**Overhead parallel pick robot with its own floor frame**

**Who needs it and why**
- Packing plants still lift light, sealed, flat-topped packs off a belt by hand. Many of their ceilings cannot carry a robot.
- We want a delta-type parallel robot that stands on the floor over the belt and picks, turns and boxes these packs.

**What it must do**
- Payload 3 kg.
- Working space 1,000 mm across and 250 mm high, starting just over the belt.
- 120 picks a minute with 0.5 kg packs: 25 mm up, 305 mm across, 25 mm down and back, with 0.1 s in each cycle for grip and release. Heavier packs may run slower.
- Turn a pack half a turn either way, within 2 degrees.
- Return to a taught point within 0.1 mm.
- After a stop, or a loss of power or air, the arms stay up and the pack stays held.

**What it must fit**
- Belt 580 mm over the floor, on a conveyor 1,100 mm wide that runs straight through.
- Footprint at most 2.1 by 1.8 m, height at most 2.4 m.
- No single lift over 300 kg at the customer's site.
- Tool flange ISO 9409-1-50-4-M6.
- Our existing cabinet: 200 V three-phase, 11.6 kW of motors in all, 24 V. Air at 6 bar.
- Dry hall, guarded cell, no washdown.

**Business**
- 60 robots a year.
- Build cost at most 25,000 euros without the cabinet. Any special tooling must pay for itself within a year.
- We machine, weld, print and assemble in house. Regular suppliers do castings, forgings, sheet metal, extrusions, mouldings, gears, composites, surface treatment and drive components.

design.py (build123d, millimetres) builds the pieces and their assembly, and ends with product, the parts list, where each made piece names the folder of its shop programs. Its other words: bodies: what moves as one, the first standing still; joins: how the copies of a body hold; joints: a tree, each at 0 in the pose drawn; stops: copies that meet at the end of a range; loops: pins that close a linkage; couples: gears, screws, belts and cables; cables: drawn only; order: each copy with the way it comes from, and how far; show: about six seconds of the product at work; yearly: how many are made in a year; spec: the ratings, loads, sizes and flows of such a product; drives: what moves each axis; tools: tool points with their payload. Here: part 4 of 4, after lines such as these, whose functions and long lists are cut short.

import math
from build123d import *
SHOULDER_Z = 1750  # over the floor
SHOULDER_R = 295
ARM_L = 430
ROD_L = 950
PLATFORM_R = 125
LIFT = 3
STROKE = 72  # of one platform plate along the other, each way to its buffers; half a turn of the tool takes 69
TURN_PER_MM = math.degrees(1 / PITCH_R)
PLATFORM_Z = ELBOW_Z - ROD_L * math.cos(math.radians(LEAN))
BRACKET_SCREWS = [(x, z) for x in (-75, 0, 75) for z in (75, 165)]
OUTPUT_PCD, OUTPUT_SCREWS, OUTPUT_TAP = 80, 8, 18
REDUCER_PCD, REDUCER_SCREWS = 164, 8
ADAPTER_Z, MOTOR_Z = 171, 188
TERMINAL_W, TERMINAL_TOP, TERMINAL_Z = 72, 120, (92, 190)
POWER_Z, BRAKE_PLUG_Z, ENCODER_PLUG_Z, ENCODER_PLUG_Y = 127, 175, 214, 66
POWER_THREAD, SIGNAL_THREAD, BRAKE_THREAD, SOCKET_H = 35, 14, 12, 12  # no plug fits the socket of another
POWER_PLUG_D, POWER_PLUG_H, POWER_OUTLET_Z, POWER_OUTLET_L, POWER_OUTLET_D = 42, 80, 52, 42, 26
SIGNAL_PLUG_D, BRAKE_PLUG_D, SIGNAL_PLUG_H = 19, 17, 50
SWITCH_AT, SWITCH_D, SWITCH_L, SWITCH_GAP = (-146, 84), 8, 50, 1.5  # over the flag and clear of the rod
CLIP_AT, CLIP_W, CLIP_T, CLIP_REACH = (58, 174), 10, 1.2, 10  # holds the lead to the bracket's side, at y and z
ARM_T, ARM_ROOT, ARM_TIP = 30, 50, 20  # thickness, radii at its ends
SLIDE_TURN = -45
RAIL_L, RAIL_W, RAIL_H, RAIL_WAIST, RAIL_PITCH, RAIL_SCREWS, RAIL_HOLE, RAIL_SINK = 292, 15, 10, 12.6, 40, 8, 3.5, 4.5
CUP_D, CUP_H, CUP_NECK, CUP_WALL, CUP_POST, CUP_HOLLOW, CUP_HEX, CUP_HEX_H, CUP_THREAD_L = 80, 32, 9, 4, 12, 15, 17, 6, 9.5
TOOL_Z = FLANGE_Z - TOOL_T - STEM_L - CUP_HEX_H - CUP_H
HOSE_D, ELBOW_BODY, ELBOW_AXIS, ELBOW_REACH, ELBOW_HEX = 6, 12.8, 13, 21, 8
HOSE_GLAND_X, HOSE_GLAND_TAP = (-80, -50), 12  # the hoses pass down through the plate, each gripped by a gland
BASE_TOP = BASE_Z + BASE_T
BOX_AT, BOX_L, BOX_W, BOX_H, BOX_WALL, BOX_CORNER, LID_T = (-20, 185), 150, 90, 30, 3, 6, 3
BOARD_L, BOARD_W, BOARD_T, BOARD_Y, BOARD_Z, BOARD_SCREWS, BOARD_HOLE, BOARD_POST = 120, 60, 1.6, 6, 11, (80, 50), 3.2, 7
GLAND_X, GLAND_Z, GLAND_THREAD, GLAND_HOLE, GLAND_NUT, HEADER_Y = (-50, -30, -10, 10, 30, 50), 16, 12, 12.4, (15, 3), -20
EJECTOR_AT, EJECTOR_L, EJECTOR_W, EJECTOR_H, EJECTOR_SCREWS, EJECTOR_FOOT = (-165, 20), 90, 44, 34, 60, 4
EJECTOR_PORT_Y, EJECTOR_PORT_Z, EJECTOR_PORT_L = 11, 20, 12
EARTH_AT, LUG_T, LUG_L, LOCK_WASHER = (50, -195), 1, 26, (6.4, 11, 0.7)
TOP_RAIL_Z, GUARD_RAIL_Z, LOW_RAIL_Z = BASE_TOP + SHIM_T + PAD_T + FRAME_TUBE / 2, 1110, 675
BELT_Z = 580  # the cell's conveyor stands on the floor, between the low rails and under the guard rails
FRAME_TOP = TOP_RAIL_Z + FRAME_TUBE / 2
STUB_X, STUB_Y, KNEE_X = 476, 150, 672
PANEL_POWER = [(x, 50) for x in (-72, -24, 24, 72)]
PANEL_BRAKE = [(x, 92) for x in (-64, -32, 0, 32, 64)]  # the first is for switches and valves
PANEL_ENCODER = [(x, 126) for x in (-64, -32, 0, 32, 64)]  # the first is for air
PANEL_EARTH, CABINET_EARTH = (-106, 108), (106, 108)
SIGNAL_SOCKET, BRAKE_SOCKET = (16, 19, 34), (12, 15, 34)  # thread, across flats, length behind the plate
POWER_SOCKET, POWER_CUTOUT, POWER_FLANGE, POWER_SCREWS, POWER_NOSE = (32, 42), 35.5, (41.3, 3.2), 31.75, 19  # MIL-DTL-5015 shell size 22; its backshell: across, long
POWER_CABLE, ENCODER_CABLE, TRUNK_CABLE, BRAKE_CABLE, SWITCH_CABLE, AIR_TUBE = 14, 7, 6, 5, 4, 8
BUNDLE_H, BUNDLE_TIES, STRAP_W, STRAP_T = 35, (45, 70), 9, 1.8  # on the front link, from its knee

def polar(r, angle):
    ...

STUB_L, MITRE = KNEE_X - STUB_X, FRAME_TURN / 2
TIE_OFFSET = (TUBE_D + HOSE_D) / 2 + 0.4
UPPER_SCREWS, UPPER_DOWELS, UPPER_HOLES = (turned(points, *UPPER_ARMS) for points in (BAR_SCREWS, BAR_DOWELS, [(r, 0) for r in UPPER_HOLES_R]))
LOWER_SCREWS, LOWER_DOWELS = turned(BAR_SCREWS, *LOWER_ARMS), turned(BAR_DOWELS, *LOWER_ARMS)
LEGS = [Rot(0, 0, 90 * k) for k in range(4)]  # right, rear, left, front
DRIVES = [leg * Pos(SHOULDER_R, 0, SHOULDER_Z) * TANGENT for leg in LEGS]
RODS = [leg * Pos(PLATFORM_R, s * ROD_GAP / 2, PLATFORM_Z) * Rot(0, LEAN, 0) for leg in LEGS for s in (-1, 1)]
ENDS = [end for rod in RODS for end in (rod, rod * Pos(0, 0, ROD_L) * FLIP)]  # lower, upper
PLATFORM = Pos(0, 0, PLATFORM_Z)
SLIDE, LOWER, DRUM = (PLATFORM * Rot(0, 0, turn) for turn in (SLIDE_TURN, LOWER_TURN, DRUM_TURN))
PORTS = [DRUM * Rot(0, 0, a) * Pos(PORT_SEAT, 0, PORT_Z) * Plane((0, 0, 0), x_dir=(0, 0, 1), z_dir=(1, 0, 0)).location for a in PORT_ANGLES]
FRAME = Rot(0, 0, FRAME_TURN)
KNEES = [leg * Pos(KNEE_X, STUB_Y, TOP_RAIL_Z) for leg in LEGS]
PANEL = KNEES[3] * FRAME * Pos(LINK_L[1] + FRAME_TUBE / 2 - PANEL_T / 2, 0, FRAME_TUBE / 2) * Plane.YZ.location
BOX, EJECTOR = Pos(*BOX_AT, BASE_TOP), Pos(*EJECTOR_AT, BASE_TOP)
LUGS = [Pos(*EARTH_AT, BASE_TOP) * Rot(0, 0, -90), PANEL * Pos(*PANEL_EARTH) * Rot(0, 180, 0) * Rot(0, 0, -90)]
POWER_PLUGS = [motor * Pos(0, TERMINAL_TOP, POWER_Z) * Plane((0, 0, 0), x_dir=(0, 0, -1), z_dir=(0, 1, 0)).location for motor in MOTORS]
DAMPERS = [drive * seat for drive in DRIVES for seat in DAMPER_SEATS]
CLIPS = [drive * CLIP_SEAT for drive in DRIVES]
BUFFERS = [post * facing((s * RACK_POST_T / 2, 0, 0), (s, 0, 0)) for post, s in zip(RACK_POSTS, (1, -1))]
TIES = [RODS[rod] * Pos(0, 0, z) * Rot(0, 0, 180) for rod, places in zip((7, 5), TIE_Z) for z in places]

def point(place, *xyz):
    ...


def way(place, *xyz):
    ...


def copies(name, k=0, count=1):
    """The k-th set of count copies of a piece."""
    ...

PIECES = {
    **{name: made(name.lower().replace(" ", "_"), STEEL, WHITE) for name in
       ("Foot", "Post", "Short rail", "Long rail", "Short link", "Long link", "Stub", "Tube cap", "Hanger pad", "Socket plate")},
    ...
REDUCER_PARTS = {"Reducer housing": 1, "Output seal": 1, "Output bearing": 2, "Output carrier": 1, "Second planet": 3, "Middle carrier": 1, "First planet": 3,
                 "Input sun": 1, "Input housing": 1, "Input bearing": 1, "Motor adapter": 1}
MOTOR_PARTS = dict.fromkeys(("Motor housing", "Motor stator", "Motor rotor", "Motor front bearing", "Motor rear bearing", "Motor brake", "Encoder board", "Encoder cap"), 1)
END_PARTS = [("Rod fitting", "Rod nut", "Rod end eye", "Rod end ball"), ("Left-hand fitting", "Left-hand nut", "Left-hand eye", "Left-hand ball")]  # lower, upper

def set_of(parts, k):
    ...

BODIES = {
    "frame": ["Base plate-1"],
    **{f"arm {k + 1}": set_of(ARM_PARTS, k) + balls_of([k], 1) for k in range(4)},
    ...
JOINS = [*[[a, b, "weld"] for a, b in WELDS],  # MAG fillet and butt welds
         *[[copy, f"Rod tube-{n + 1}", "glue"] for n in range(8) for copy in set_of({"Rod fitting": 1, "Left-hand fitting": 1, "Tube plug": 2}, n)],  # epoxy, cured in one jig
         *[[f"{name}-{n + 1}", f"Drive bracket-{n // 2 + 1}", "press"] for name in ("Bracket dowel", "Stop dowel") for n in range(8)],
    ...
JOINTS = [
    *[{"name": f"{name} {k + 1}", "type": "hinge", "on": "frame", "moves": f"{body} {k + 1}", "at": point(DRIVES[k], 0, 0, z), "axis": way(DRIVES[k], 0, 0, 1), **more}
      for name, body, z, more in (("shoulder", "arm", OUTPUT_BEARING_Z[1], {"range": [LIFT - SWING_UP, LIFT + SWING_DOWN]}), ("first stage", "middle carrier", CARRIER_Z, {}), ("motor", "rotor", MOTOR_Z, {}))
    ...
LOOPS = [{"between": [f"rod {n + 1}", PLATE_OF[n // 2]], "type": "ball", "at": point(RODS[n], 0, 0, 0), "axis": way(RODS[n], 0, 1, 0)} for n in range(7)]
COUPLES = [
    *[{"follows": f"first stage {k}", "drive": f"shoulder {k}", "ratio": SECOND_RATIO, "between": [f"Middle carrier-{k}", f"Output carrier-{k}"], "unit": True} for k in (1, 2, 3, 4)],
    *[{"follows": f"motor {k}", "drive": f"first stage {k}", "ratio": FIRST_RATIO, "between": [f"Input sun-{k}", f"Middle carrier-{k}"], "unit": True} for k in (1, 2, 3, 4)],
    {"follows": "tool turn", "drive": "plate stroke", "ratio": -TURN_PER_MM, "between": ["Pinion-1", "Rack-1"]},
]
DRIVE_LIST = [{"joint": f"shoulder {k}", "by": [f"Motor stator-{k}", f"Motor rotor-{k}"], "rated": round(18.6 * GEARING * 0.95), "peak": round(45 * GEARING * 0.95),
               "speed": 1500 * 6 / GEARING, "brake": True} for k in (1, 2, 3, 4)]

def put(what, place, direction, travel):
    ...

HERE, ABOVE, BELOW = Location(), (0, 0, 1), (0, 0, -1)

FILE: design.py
def frame_steps():
    sides = [(name, n + level, direction) for level in (0, 2) for name, axis in (("Short rail", (0, 1, 0)), ("Long rail", (1, 0, 0))) for n, direction in ((1, [-v for v in axis]), (2, axis))]
    return [{"put": copies("Foot", 0, 4)}, put(copies("Post", 0, 4), HERE, ABOVE, 50), *[put(f"{name}-{n}", FRAME, direction, 200) for name, n, direction in sides],
            put(copies("Short link", 0, 2) + copies("Long link", 0, 2), HERE, ABOVE, 120), put(copies("Stub", 0, 4), HERE, ABOVE, 120), put(copies("Tube cap", 0, 8), HERE, ABOVE, 120),
            put(copies("Hanger pad", 0, 4), HERE, BELOW, 60), put("Socket plate-1", HERE, ABOVE, 60),
            put(copies("Hanger dowel", 0, 2), HERE, BELOW, 40), put(copies("Power socket", 0, 4), PANEL, ABOVE, 70), put(copies("Socket screw", 0, 16), PANEL, ABOVE, 40),
            put(copies("Brake socket", 0, 4) + copies("Signal socket", 0, 4) + ["Supply inlet-1", "Air coupling-1"], PANEL, BELOW, 40),
            put("Earth lug-2", PANEL, BELOW, 30), put("Earth washer-2", PANEL, BELOW, 30), put("Earth screw-2", PANEL, BELOW, 30),
            put("Earth washer-3", PANEL, ABOVE, 30), put("Earth screw-3", PANEL, ABOVE, 30)]


def drive_steps(k):
    """On the bench: reducer and motor into their bracket, then stops, home switch and arm."""
    drive, n = DRIVES[k], k + 1
    arm = [{"put": [f"Upper arm-{n}"]}, put(f"Arm dowel-{n}", drive, ABOVE, 40), put(f"Elbow pin-{n}", drive, ABOVE, 80), put(f"Elbow nut-{n}", drive, BELOW, 40)]
    switch = [{"put": [f"Switch tab-{n}"]}, put(f"Home switch-{n}", drive, ABOVE, 30), put(f"Switch nut-{2 * n - 1}", drive, ABOVE, 50), put(f"Switch nut-{2 * n}", drive, BELOW, 20)]
    stop = [{"put": [f"Stop block-{n}"]}, *[put(f"{name}-{d + 1}", DAMPERS[d], ABOVE, 60) for d in (2 * k, 2 * k + 1) for name in ("Stop damper", "Damper screw")]]
    return [{"group": f"arm {n}", "steps": arm}, {"group": f"switch {n}", "steps": switch}, {"group": f"stop {n}", "steps": stop}, {"group": f"drive {n}", "steps": [
        {"put": [f"Drive bracket-{n}"]}, put(copies("Bracket dowel", k, 2), HERE, ABOVE, 30), put(set_of(REDUCER_PARTS, k), drive, ABOVE, 200),
        put(copies("Reducer screw", k, REDUCER_SCREWS), drive, BELOW, 60), put(set_of(MOTOR_PARTS, k), drive, ABOVE, 100), put(copies("Motor screw", k, 4), drive, ABOVE, 260),
        put(copies("Bell screw", k, 4) + copies("Cover screw", k, 4), drive, ABOVE, 50), put(f"Flank screw-{n}", drive, (-1, 0, 0), 20), put(f"Clamp screw-{n}", HERE, BELOW, 90), put(f"Access plug-{n}", HERE, BELOW, 20),
        put([f"Power plug-{n}", f"Brake plug-{n}", f"Signal plug-{n}"], HERE, ABOVE, 40), put(f"Lead clip-{n}", CLIPS[k], ABOVE, 20), put(f"Clip screw-{n}", CLIPS[k], ABOVE, 20),
        put(copies("Stop dowel", k, 2), drive, BELOW, 30), put(f"@stop {n}", drive, BELOW, 70), put(copies("Stop screw", k, 2), drive, BELOW, 80),
        put(f"@switch {n}", drive, BELOW, 80), put(copies("Tab screw", k, 2), drive, BELOW, 40), put(f"@arm {n}", drive, BELOW, 70),
        put(f"Arm hub-{n}", drive, BELOW, 60), put(copies("Hub screw", k, OUTPUT_SCREWS), drive, BELOW, 70)]}]


def rod_steps(n):
    steps = [{"put": [f"Rod tube-{n + 1}"]}]
    for e, names in enumerate(END_PARTS, 2 * n + 1):
        end, (fitting, nut, eye, ball) = ENDS[e - 1], [f"{name}-{n + 1}" for name in names]
        steps += [put(f"Tube plug-{e}", end, BELOW, 30), put(fitting, end, BELOW, 40), put(f"Cross bush-{e}", end, (1, 0, 0), 20), put(f"Cross nut-{e}", end, (-1, 0, 0), 20),
                  put(f"Cross screw-{e}", end, (1, 0, 0), 60), put(nut, end, BELOW, 40), put([eye, ball], end, BELOW, 40)]
    return {"group": f"rod {n + 1}", "steps": steps}


def hang_rod(n, ends=(1, 2)):
    side = 1 if n % 2 else -1
    return [{"put": [f"@rod {n + 1}"], "path": [way(RODS[n], 0, 5 * side, 0), way(RODS[n], 80, 0, 0)]}, put([f"Rod end screw-{2 * n + e}" for e in ends], RODS[n], (0, side, 0), 60)]


def bar_steps(k):
    return {"group": f"bar {k + 1}", "steps": [{"put": [f"Joint bar-{k + 1}"]}, put(copies("Plate dowel", k, 2), HERE, ABOVE if k < 2 else BELOW, 20)]}


PLATFORM_STEPS = [
    *[bar_steps(k) for k in range(4)],
    *[{"group": f"post {n + 1}", "steps": [{"put": [f"Rack post-{n + 1}"]}, *[put(f"{name}-{n + 1}", BUFFERS[n], ABOVE, 30) for name in ("Guide buffer", "Buffer screw")]]} for n in (0, 1)],
    {"group": "upper plate", "steps": [
        {"put": ["Upper plate-1"]}, *[put(f"@{name} {n}", HERE, BELOW, 40) for name in ("bar", "post") for n in (1, 2)], put(copies("Bar screw", 0, len(UPPER_SCREWS)) + copies("Post screw", 0, 4), HERE, ABOVE, 40)]},
    {"group": "drum", "steps": [
        {"put": ["Spindle housing-1"]}, put("Rotary seal-1", HERE, ABOVE, 40), put("Rotary seal-2", HERE, BELOW, 30),
        put(["Upper outer ring-1", "Upper inner ring-1"], HERE, ABOVE, 30), put(["Bearing outer ring-1", "Bearing inner ring-1"], HERE, BELOW, 20),
        put(copies("Beam dowel", 0, 2), HERE, ABOVE, 20), put("Plate dowel-9", HERE, BELOW, 30), *[put(f"Hose elbow-{n + 1}", PORTS[n], ABOVE, 20) for n in (0, 1)]]},
    {"group": "tool", "steps": [
        {"put": ["Cup stem-1"]}, put("Stem seal-1", HERE, ABOVE, 30), put("Tool plate-1", HERE, ABOVE, 30), put("Tool seal-1", HERE, ABOVE, 20), put(["Cup fitting-1", "Suction cup-1"], HERE, BELOW, 30)]},
    {"group": "platform", "steps": [
        {"put": ["Lower plate-1"]}, put("@drum", HERE, ABOVE, 70), put(copies("Housing screw", 0, 4), HERE, BELOW, 30),
        put("@bar 3", HERE, ABOVE, 30), put("@bar 4", HERE, ABOVE, 30), put(copies("Bar screw", 1, len(LOWER_SCREWS)), HERE, BELOW, 70),
        put("Spindle-1", HERE, BELOW, 90), put("Lock nut-1", HERE, ABOVE, 50), put("Pinion-1", HERE, ABOVE, 50), put("Spring pin-1", HERE, (1, 0, 0), 50),
        put("Rail beam-1", HERE, ABOVE, 40), put(copies("Beam screw", 0, 4), HERE, ABOVE, 40), put("Guide rail-1", HERE, ABOVE, 30), put(copies("Rail screw", 0, RAIL_SCREWS), HERE, ABOVE, 30),
        put("Carriage-1", SLIDE, (-1, 0, 0), 160), put("Carriage-2", SLIDE, (1, 0, 0), 160), put("@upper plate", HERE, ABOVE, 50), put(copies("Carriage screw", 0, 8), HERE, ABOVE, 30),
        put("Rack-1", SLIDE, (0, 1, 0), 130), put(copies("Rack screw", 0, 2), HERE, BELOW, 80),
        put("Tool dowel-1", HERE, BELOW, 20), put("@tool", HERE, BELOW, 30), put(copies("Tool screw", 0, 4), HERE, BELOW, 60)]}]
ORDER = [
    *frame_steps(),
    *[step for k in range(4) for step in drive_steps(k)],
    {"group": "box", "steps": [
        {"put": ["Junction box-1"]}, put(copies("Cable gland", 0, 6), HERE, (0, -1, 0), 20), put(copies("Gland nut", 0, 6), HERE, (0, 1, 0), 6), put("Junction board-1", HERE, ABOVE, 40), put(copies("Board screw", 0, 4), HERE, ABOVE, 40),
        put("Box lid-1", HERE, ABOVE, 20), put(copies("Lid screw", 0, 4), HERE, ABOVE, 20)]},
    {"group": "head", "steps": [
        {"put": ["Base plate-1"]},
        *[step for k in range(4) for step in (put(f"@drive {k + 1}", HERE, BELOW, 400), put(copies("Bracket screw", k, len(BRACKET_SCREWS)), HERE, ABOVE, 100))],
        put("@box", HERE, ABOVE, 60), put("Vacuum ejector-1", HERE, ABOVE, 60), put(copies("Unit screw", 0, 4), HERE, ABOVE, 70), put("Earth lug-1", HERE, ABOVE, 60), put("Earth washer-1", HERE, ABOVE, 60), put("Earth screw-1", HERE, ABOVE, 60),
        put(copies("Tie mount", 0, 4), HERE, ABOVE, 60), put(copies("Mount screw", 0, 4), HERE, ABOVE, 60), put(copies("Hose gland", 0, 2), HERE, BELOW, 30)]},
    put("@head", HERE, BELOW, 400), put(copies("Hanger washer", 0, 8), HERE, BELOW, 30), put(copies("Hanger screw", 0, 8), HERE, BELOW, 80),
    *[put(f"Pad shim-{k + 1}", LEGS[k], (1, 0, 0), 170) for k in range(4)],
    *PLATFORM_STEPS, *[rod_steps(n) for n in range(8)],
    *hang_rod(7, [2]), {"put": ["@platform"], "path": [way(RODS[7], 0, -5, 0), [0, 0, -80]]}, put("Rod end screw-15", RODS[7], (0, 1, 0), 60),
    *[step for n in range(7) for step in hang_rod(n)],
    {"put": copies("Hose tie", 0, 4) + copies("Bundle tie", 0, 2) + copies("Motor cable tie", 0, 4), "in_place": "tied"},
]


# ==== cables and hoses

def spot(body, at, heading):
    return [body, [round(v, 2) for v in at], [round(v, 4) for v in Vector(heading).normalized()]]


def laid(d, finish, corners, radius):
    """A fixed cable that runs straight from corner to corner and rounds each."""
    corners = [Vector(*corner) for corner in corners]
    through = [spot("frame", corners[0], corners[1] - corners[0])]
    for before, corner, after in zip(corners, corners[1:], corners[2:]):
        into, out = (corner - before).normalized(), (after - corner).normalized()
        reach = radius * math.tan(math.radians(into.get_angle(out)) / 2)
        through += [spot("frame", corner - into * reach, into), spot("frame", corner + out * reach, out)]
    return {"d": d, "finish": finish, "through": through + [spot("frame", corners[-1], corners[-1] - corners[-2])]}


def on_leg(k, *corners):
    return [point(LEGS[k], *corner) for corner in corners]


def at_height(z, *corners):
    return [(x, y, z) for x, y in corners]


def to_panel(lane, layer, *ends):
    """Up onto the front stub, round its knee, along the link under the ties, and out to the socket plate."""
    high = FRAME_TOP + POWER_CABLE / 2 + 0.5 + layer
    return [*on_leg(3, (STUB_X - 60, STUB_Y + lane, high + 15), (STUB_X + 40, STUB_Y + lane, high), (KNEE_X - lane * math.tan(math.radians(MITRE)), STUB_Y + lane, high)),
            point(KNEES[3] * FRAME, BUNDLE_TIES[1] + 15, lane, high - TOP_RAIL_Z), *[point(PANEL, *end) for end in ends]]


def into_socket(at, socket):
    return (*at, -socket[-1] - 25), (*at, SOCKET_H - socket[-1])


def into_box(gland, y):
    x, z = BOX_AT[0] + GLAND_X[gland], BASE_TOP + GLAND_Z
    return [(x, y, z), (x, BOX_AT[1] + BOARD_Y + HEADER_Y, z)]


def from_ejector(end, side):
    return Vector(*point(EJECTOR, end * EJECTOR_L / 2, side * EJECTOR_PORT_Y, EJECTOR_PORT_Z))


POWER_LEVEL, LOW_LEVEL = SHOULDER_Z + TERMINAL_TOP + POWER_OUTLET_Z, BASE_TOP + 4
BRAKE_LAYER, ENCODER_LAYER, SIDE_LANE, BEND = 13, 22, -34, 3.2 * POWER_CABLE
COLUMNS = (2, 1, 0, 3)  # the motors' order across the bundle and the socket plate
LANES = [STUB_Y + (COLUMNS.index(k) - 1.5) * (POWER_CABLE + 1) for k in range(4)]
BRAKE_ARCH, ENCODER_ARCH, ARCH_END, ARCH_FOOT = 1960, 1972, 300, 240  # heights over the power plug, and where the arches come down
ACROSS_BASE = [[(SHOULDER_R, 150), (LANES[0], 12), (LANES[0], -200)], [(-90, SHOULDER_R), (-40, 245), (LANES[1], 245), (LANES[1], -200)],
               [(-SHOULDER_R, -150), (LANES[2], -150), (LANES[2], -220)], [(LANES[3], -SHOULDER_R)]]
ROUND_MOTOR = [(420, 279, 1823), (405, 355, 1852), (365, 398, 1895), (335, 385, 1940), (320, 315, 1962), (320, 215, LOW_LEVEL)]  # the home switch's lead
SWITCH_WAYS = [[(320, 100), (90, 100), *into_box(5, 100)], [(-140, 320), (-140, 100), *into_box(0, 100)], [(-320, -60), (-275, -15), (-275, 90), *into_box(1, 90)], [(192, -320), (192, 90), (90, 90), *into_box(4, 90)]]


def motor_cables(k):
    column, x, plug_z = COLUMNS.index(k), SHOULDER_R, SHOULDER_Z + SIGNAL_PLUG_H - 8
    lane, brake_y, encoder_y = LANES[k] - STUB_Y, MOTOR_Z + BRAKE_PLUG_Z, MOTOR_Z + ENCODER_PLUG_Z
    switch_x, switch_y, switch_z = x - SWITCH_AT[0], ARM_T / 2 + SWITCH_GAP + SWITCH_L, SHOULDER_Z + SWITCH_AT[1]
    power = [point(POWER_PLUGS[k], POWER_OUTLET_L - SOCKET_H, 0, POWER_OUTLET_Z), *at_height(POWER_LEVEL, *ACROSS_BASE[k]), *to_panel(lane, 0, *into_socket(PANEL_POWER[column], POWER_SOCKET))]
    brake = [*on_leg(k, (x, brake_y, plug_z + TERMINAL_TOP), (x, brake_y, BRAKE_ARCH), (x, ARCH_END, BRAKE_ARCH), (x, ARCH_FOOT, POWER_LEVEL + BRAKE_LAYER)),
             *at_height(POWER_LEVEL + BRAKE_LAYER, *ACROSS_BASE[k]), *to_panel(lane, BRAKE_LAYER, *into_socket(PANEL_BRAKE[column + 1], BRAKE_SOCKET))]
    encoder = [*on_leg(k, (x, encoder_y, plug_z + ENCODER_PLUG_Y), (x, encoder_y, POWER_LEVEL), (x, brake_y, ENCODER_ARCH), (x, ARCH_END, ENCODER_ARCH), (x, ARCH_FOOT, POWER_LEVEL + ENCODER_LAYER)),
               *at_height(POWER_LEVEL + ENCODER_LAYER, *ACROSS_BASE[k]), *to_panel(lane, ENCODER_LAYER, *into_socket(PANEL_ENCODER[column + 1], SIGNAL_SOCKET))]
    switch = [*on_leg(k, (switch_x, switch_y, switch_z), (switch_x, switch_y + 25, switch_z)), *[point(CLIPS[k], x, CLIP_REACH, SWITCH_CABLE / 2 + 0.1 + CLIP_T) for x in (-30, 30)],
              *on_leg(k, *ROUND_MOTOR), *[(*corner, LOW_LEVEL)[:3] for corner in SWITCH_WAYS[k]]]
    return [laid(POWER_CABLE, "black rubber", power, BEND), laid(BRAKE_CABLE, "black rubber", brake, 30), laid(ENCODER_CABLE, "black rubber", encoder, BEND), laid(SWITCH_CABLE, "grey plastic", switch, 18)]


COIL_R, COIL_TOP, COIL_PITCH, COIL_TURNS = 30, 1815, 16, 3  # a recoil length between the drives gives the slack for the whole working space


def hose(side, hanging, rod, ties, jump, port):
    """From the ejector down through its gland, in a coil and a slack loop to its rod, along that under two ties, and over to the platform."""
    along, start, gland_x = way(ties[0], 0, 0, -1), from_ejector(1, side), HOSE_GLAND_X[side > 0]
    turns = [polar(COIL_R, side * 90 * (n - 1)) for n in range(4 * COIL_TURNS + 1)]
    coil = [(gland_x + COIL_R + x, start.Y + side * COIL_R + y, COIL_TOP - COIL_PITCH * n / 4) for n, (x, y) in enumerate(turns)]
    points = [*[("frame", (x, start.Y, start.Z), (1, 0, 0)) for x in (start.X, gland_x - EJECTOR_PORT_Z)], *[("frame", (gland_x, start.Y, z), BELOW) for z in (BASE_TOP, COIL_TOP + COIL_R)],
              ("frame", coil[0], (1, 0, 0)), *[("frame", p, None) for p in coil[1:] + hanging[:-2]], *[(rod, p, None) for p in hanging[-2:]],
              *[(rod, point(tie, TIE_OFFSET, 0, 0), along) for tie in ties[::-1]], (rod, jump[0], None), *[("lower platform", p, None) for p in jump[1:]],
              *[("lower platform", point(port, x, 0, ELBOW_AXIS), (0, 0, -1)) for x in (ELBOW_REACH + 5, 4)]]
    return {"d": HOSE_D, "finish": "#1f7fd0 plastic",
            "through": [spot(body, Vector(*at), heading or Vector(*points[n + 1][1]) - Vector(*points[n - 1][1])) for n, (body, at, heading) in enumerate(points)]}


# Supply, all from the cabinet to the socket plate. Its stop circuit is of category 1: the four drives brake together on the path, so that the
# platform's plates stay in step, and only then is the torque taken off and do the brakes close. A drive that trips stops the others in the same way.
#   200 V 3-phase, 24 A rated and 56 A peak, from one servo drive for each motor, which also guards it against overload: power socket, 4 x 4 mm2 shielded cable with earth, power plug.
#   24 V, 0.8 A for each brake, switched by its drive's brake relay: M8 sockets of the second row, 2 x 0.5 mm2, brake plug of 2 poles.
#   5 V, 0.15 A and serial data for each encoder, and 3.6 V from its drive's battery, which keeps the count of turns, so that no arm has to
#   search for home: M12 sockets of the third row, three shielded pairs, encoder plug of 10 poles.
#   24 V, 0.25 A from the I/O module: first socket of the second row, 9 x 0.25 mm2, junction board (fuse 0.5 A); from there 3 cores to each
#   home switch (four inputs) and 5 cores to the ejector's suction and blow-off valves (two outputs) and its vacuum switch (one input).
#   The robot moves off only once that switch has closed; without 24 V or air, the latching valve and the non-return valve keep the item on the cup.
#   The stop button and the door switches belong to the cell and are wired to the cabinet's safety relay.
#   Earth: 4 mm2 from the base plate to the frame, and a screw of its own on the socket plate for the cabinet's. Air: 6 bar, 8 mm tube to the ejector, two 6 mm hoses to the spindle.
CABLES = [
    *[cable for k in range(4) for cable in motor_cables(k)],
    laid(SWITCH_CABLE, "grey plastic", [from_ejector(-1, 1), from_ejector(-1, 1) - (40, 0, 0), (-250, 80, LOW_LEVEL), *into_box(2, 80)], 18),
    laid(TRUNK_CABLE, "grey plastic", [*into_box(3, 78)[::-1], *at_height(LOW_LEVEL, (105, 78), (105, -250)), *to_panel(SIDE_LANE, BRAKE_LAYER, *into_socket(PANEL_BRAKE[0], SIGNAL_SOCKET))], 25),
    laid(AIR_TUBE, "#1f7fd0 plastic", [from_ejector(-1, -1), from_ejector(-1, -1) - (42, 0, 0), *at_height(LOW_LEVEL + 0.5, (-250, -110), (92, -110), (92, -210)),
                                       *to_panel(SIDE_LANE, ENCODER_LAYER, *into_socket(PANEL_ENCODER[0], SIGNAL_SOCKET))], 28),
    laid(SWITCH_CABLE, "#9bb52a plastic", [*[point(LUGS[0], x, 0, 3.5) for x in (LUG_L - 6, 4 * LUG_L)], *to_panel(SIDE_LANE, -3, (PANEL_EARTH[0], 45, -40), (PANEL_EARTH[0], 45, -3.5)),
                                           point(LUGS[1], LUG_L - 6, 0, 3.5)], 15),
    hose(-1, [(15, 22, 1750), (29, 30, 1697), (-53, -10, 1631), (-131, -70, 1584), (-160, -130, 1525), (-141, -185, 1459), (-85, -245, 1375), (5, -322, 1340)],
         "rod 8", TIES[:2], [(8, -150, 1199), (2, -50, 1125)], PORTS[1]),
    hose(1, [(55, 42, 1750), (102, 60, 1689), (112, 55, 1590), (96, 40, 1484), (23, 10, 1395), (-61, -15, 1348), (-135, -45, 1315), (-228, -52, 1262)],
         "rod 6", TIES[2:], [(-130, -102, 1118), (-58, -62, 1090)], PORTS[0]),
]



def shoulder_angles(x, y, drop, turn):
    """The four shoulders for a platform at x, y, so far below its drawn height, with the tool turned."""
    angles = {}
    for k in range(4):
        along, across, _ = (Vector(x, y) + Vector(*polar(-turn / TURN_PER_MM * (k < 2), SLIDE_TURN))).rotate(Axis.Z, -90 * k)
        out, down = along + PLATFORM_R - SHOULDER_R, SHOULDER_Z - PLATFORM_Z + drop
        far = math.hypot(out, down)
        bend = math.acos((far ** 2 + across ** 2 + ARM_L ** 2 - ROD_L ** 2) / (2 * ARM_L * far))
        angles[f"shoulder {k + 1}"] = round(math.degrees(math.atan2(down, out) - bend) + LIFT, 3)
    return angles


def travel(start, end, seconds, steps):
    shares = [(1 - math.cos(math.pi * n / steps)) / 2 for n in range(1, steps + 1)]
    return [{"move": shoulder_angles(*(a + (b - a) * share for a, b in zip(start, end))), "seconds": seconds / steps, "steady": True} for share in shares]


ITEM_H = 80
ITEM_DROP = PLATFORM_Z + TOOL_Z - BELT_Z - ITEM_H
CENTRE, OVER_PICK, PICK, OVER_PLACE, PLACE = (0, 0, 0, 0), (380, 120, 60, -90), (380, 120, ITEM_DROP, -90), (-380, -120, 60, 135), (-380, -120, ITEM_DROP, 135)
SHOW = [*travel(CENTRE, OVER_PICK, 1, 5), *travel(OVER_PICK, PICK, 0.6, 3), *travel(PICK, OVER_PICK, 0.6, 3), *travel(OVER_PICK, OVER_PLACE, 1.6, 10),
        *travel(OVER_PLACE, PLACE, 0.6, 3), *travel(PLACE, OVER_PLACE, 0.6, 3), *travel(OVER_PLACE, CENTRE, 1, 5)]

product = {
    "name": "Four-arm parallel pick robot",
    "yearly": 60,
    "pieces": PIECES,
    "bodies": BODIES,
    "joins": JOINS,
    "joints": JOINTS,
    "loops": LOOPS,
    "couples": COUPLES,
    "stops": [{"joint": "plate stroke", "at": at, "between": [f"Guide buffer-{n}", "Rail beam-1"]} for n, at in ((1, STROKE), (2, -STROKE))],
    "drives": DRIVE_LIST,
    # With a factor of 2 and a friction of 0.5 the cup carries 3 kg at 1.8 g upward and 0.9 g sideways, and 0.75 kg at the full 5 g; the controller sets the acceleration by the load.
    # It keeps the cup in a cylinder 1000 across and 250 high that ends just over the belt; the ranges are each joint's own
    "tools": [{"on": "Suction cup-1", "at": point(PLATFORM, 0, 0, TOOL_Z), "payload_kg": 3}],
    "cables": CABLES,
    "order": ORDER,
    "show": SHOW,
    "spec": {"grams": 455000, "mates": [["Spindle-1", "PCD 50"]], "volts": 200, "watts": 4 * 2900,
             "flows": [{"of": "air", "bar": 1, "in": point(port, ELBOW_REACH - 2, 0, ELBOW_AXIS), "out": point(PLATFORM, 0, 0, TOOL_Z + CUP_H), "bore": 2.5} for port in PORTS]},
}
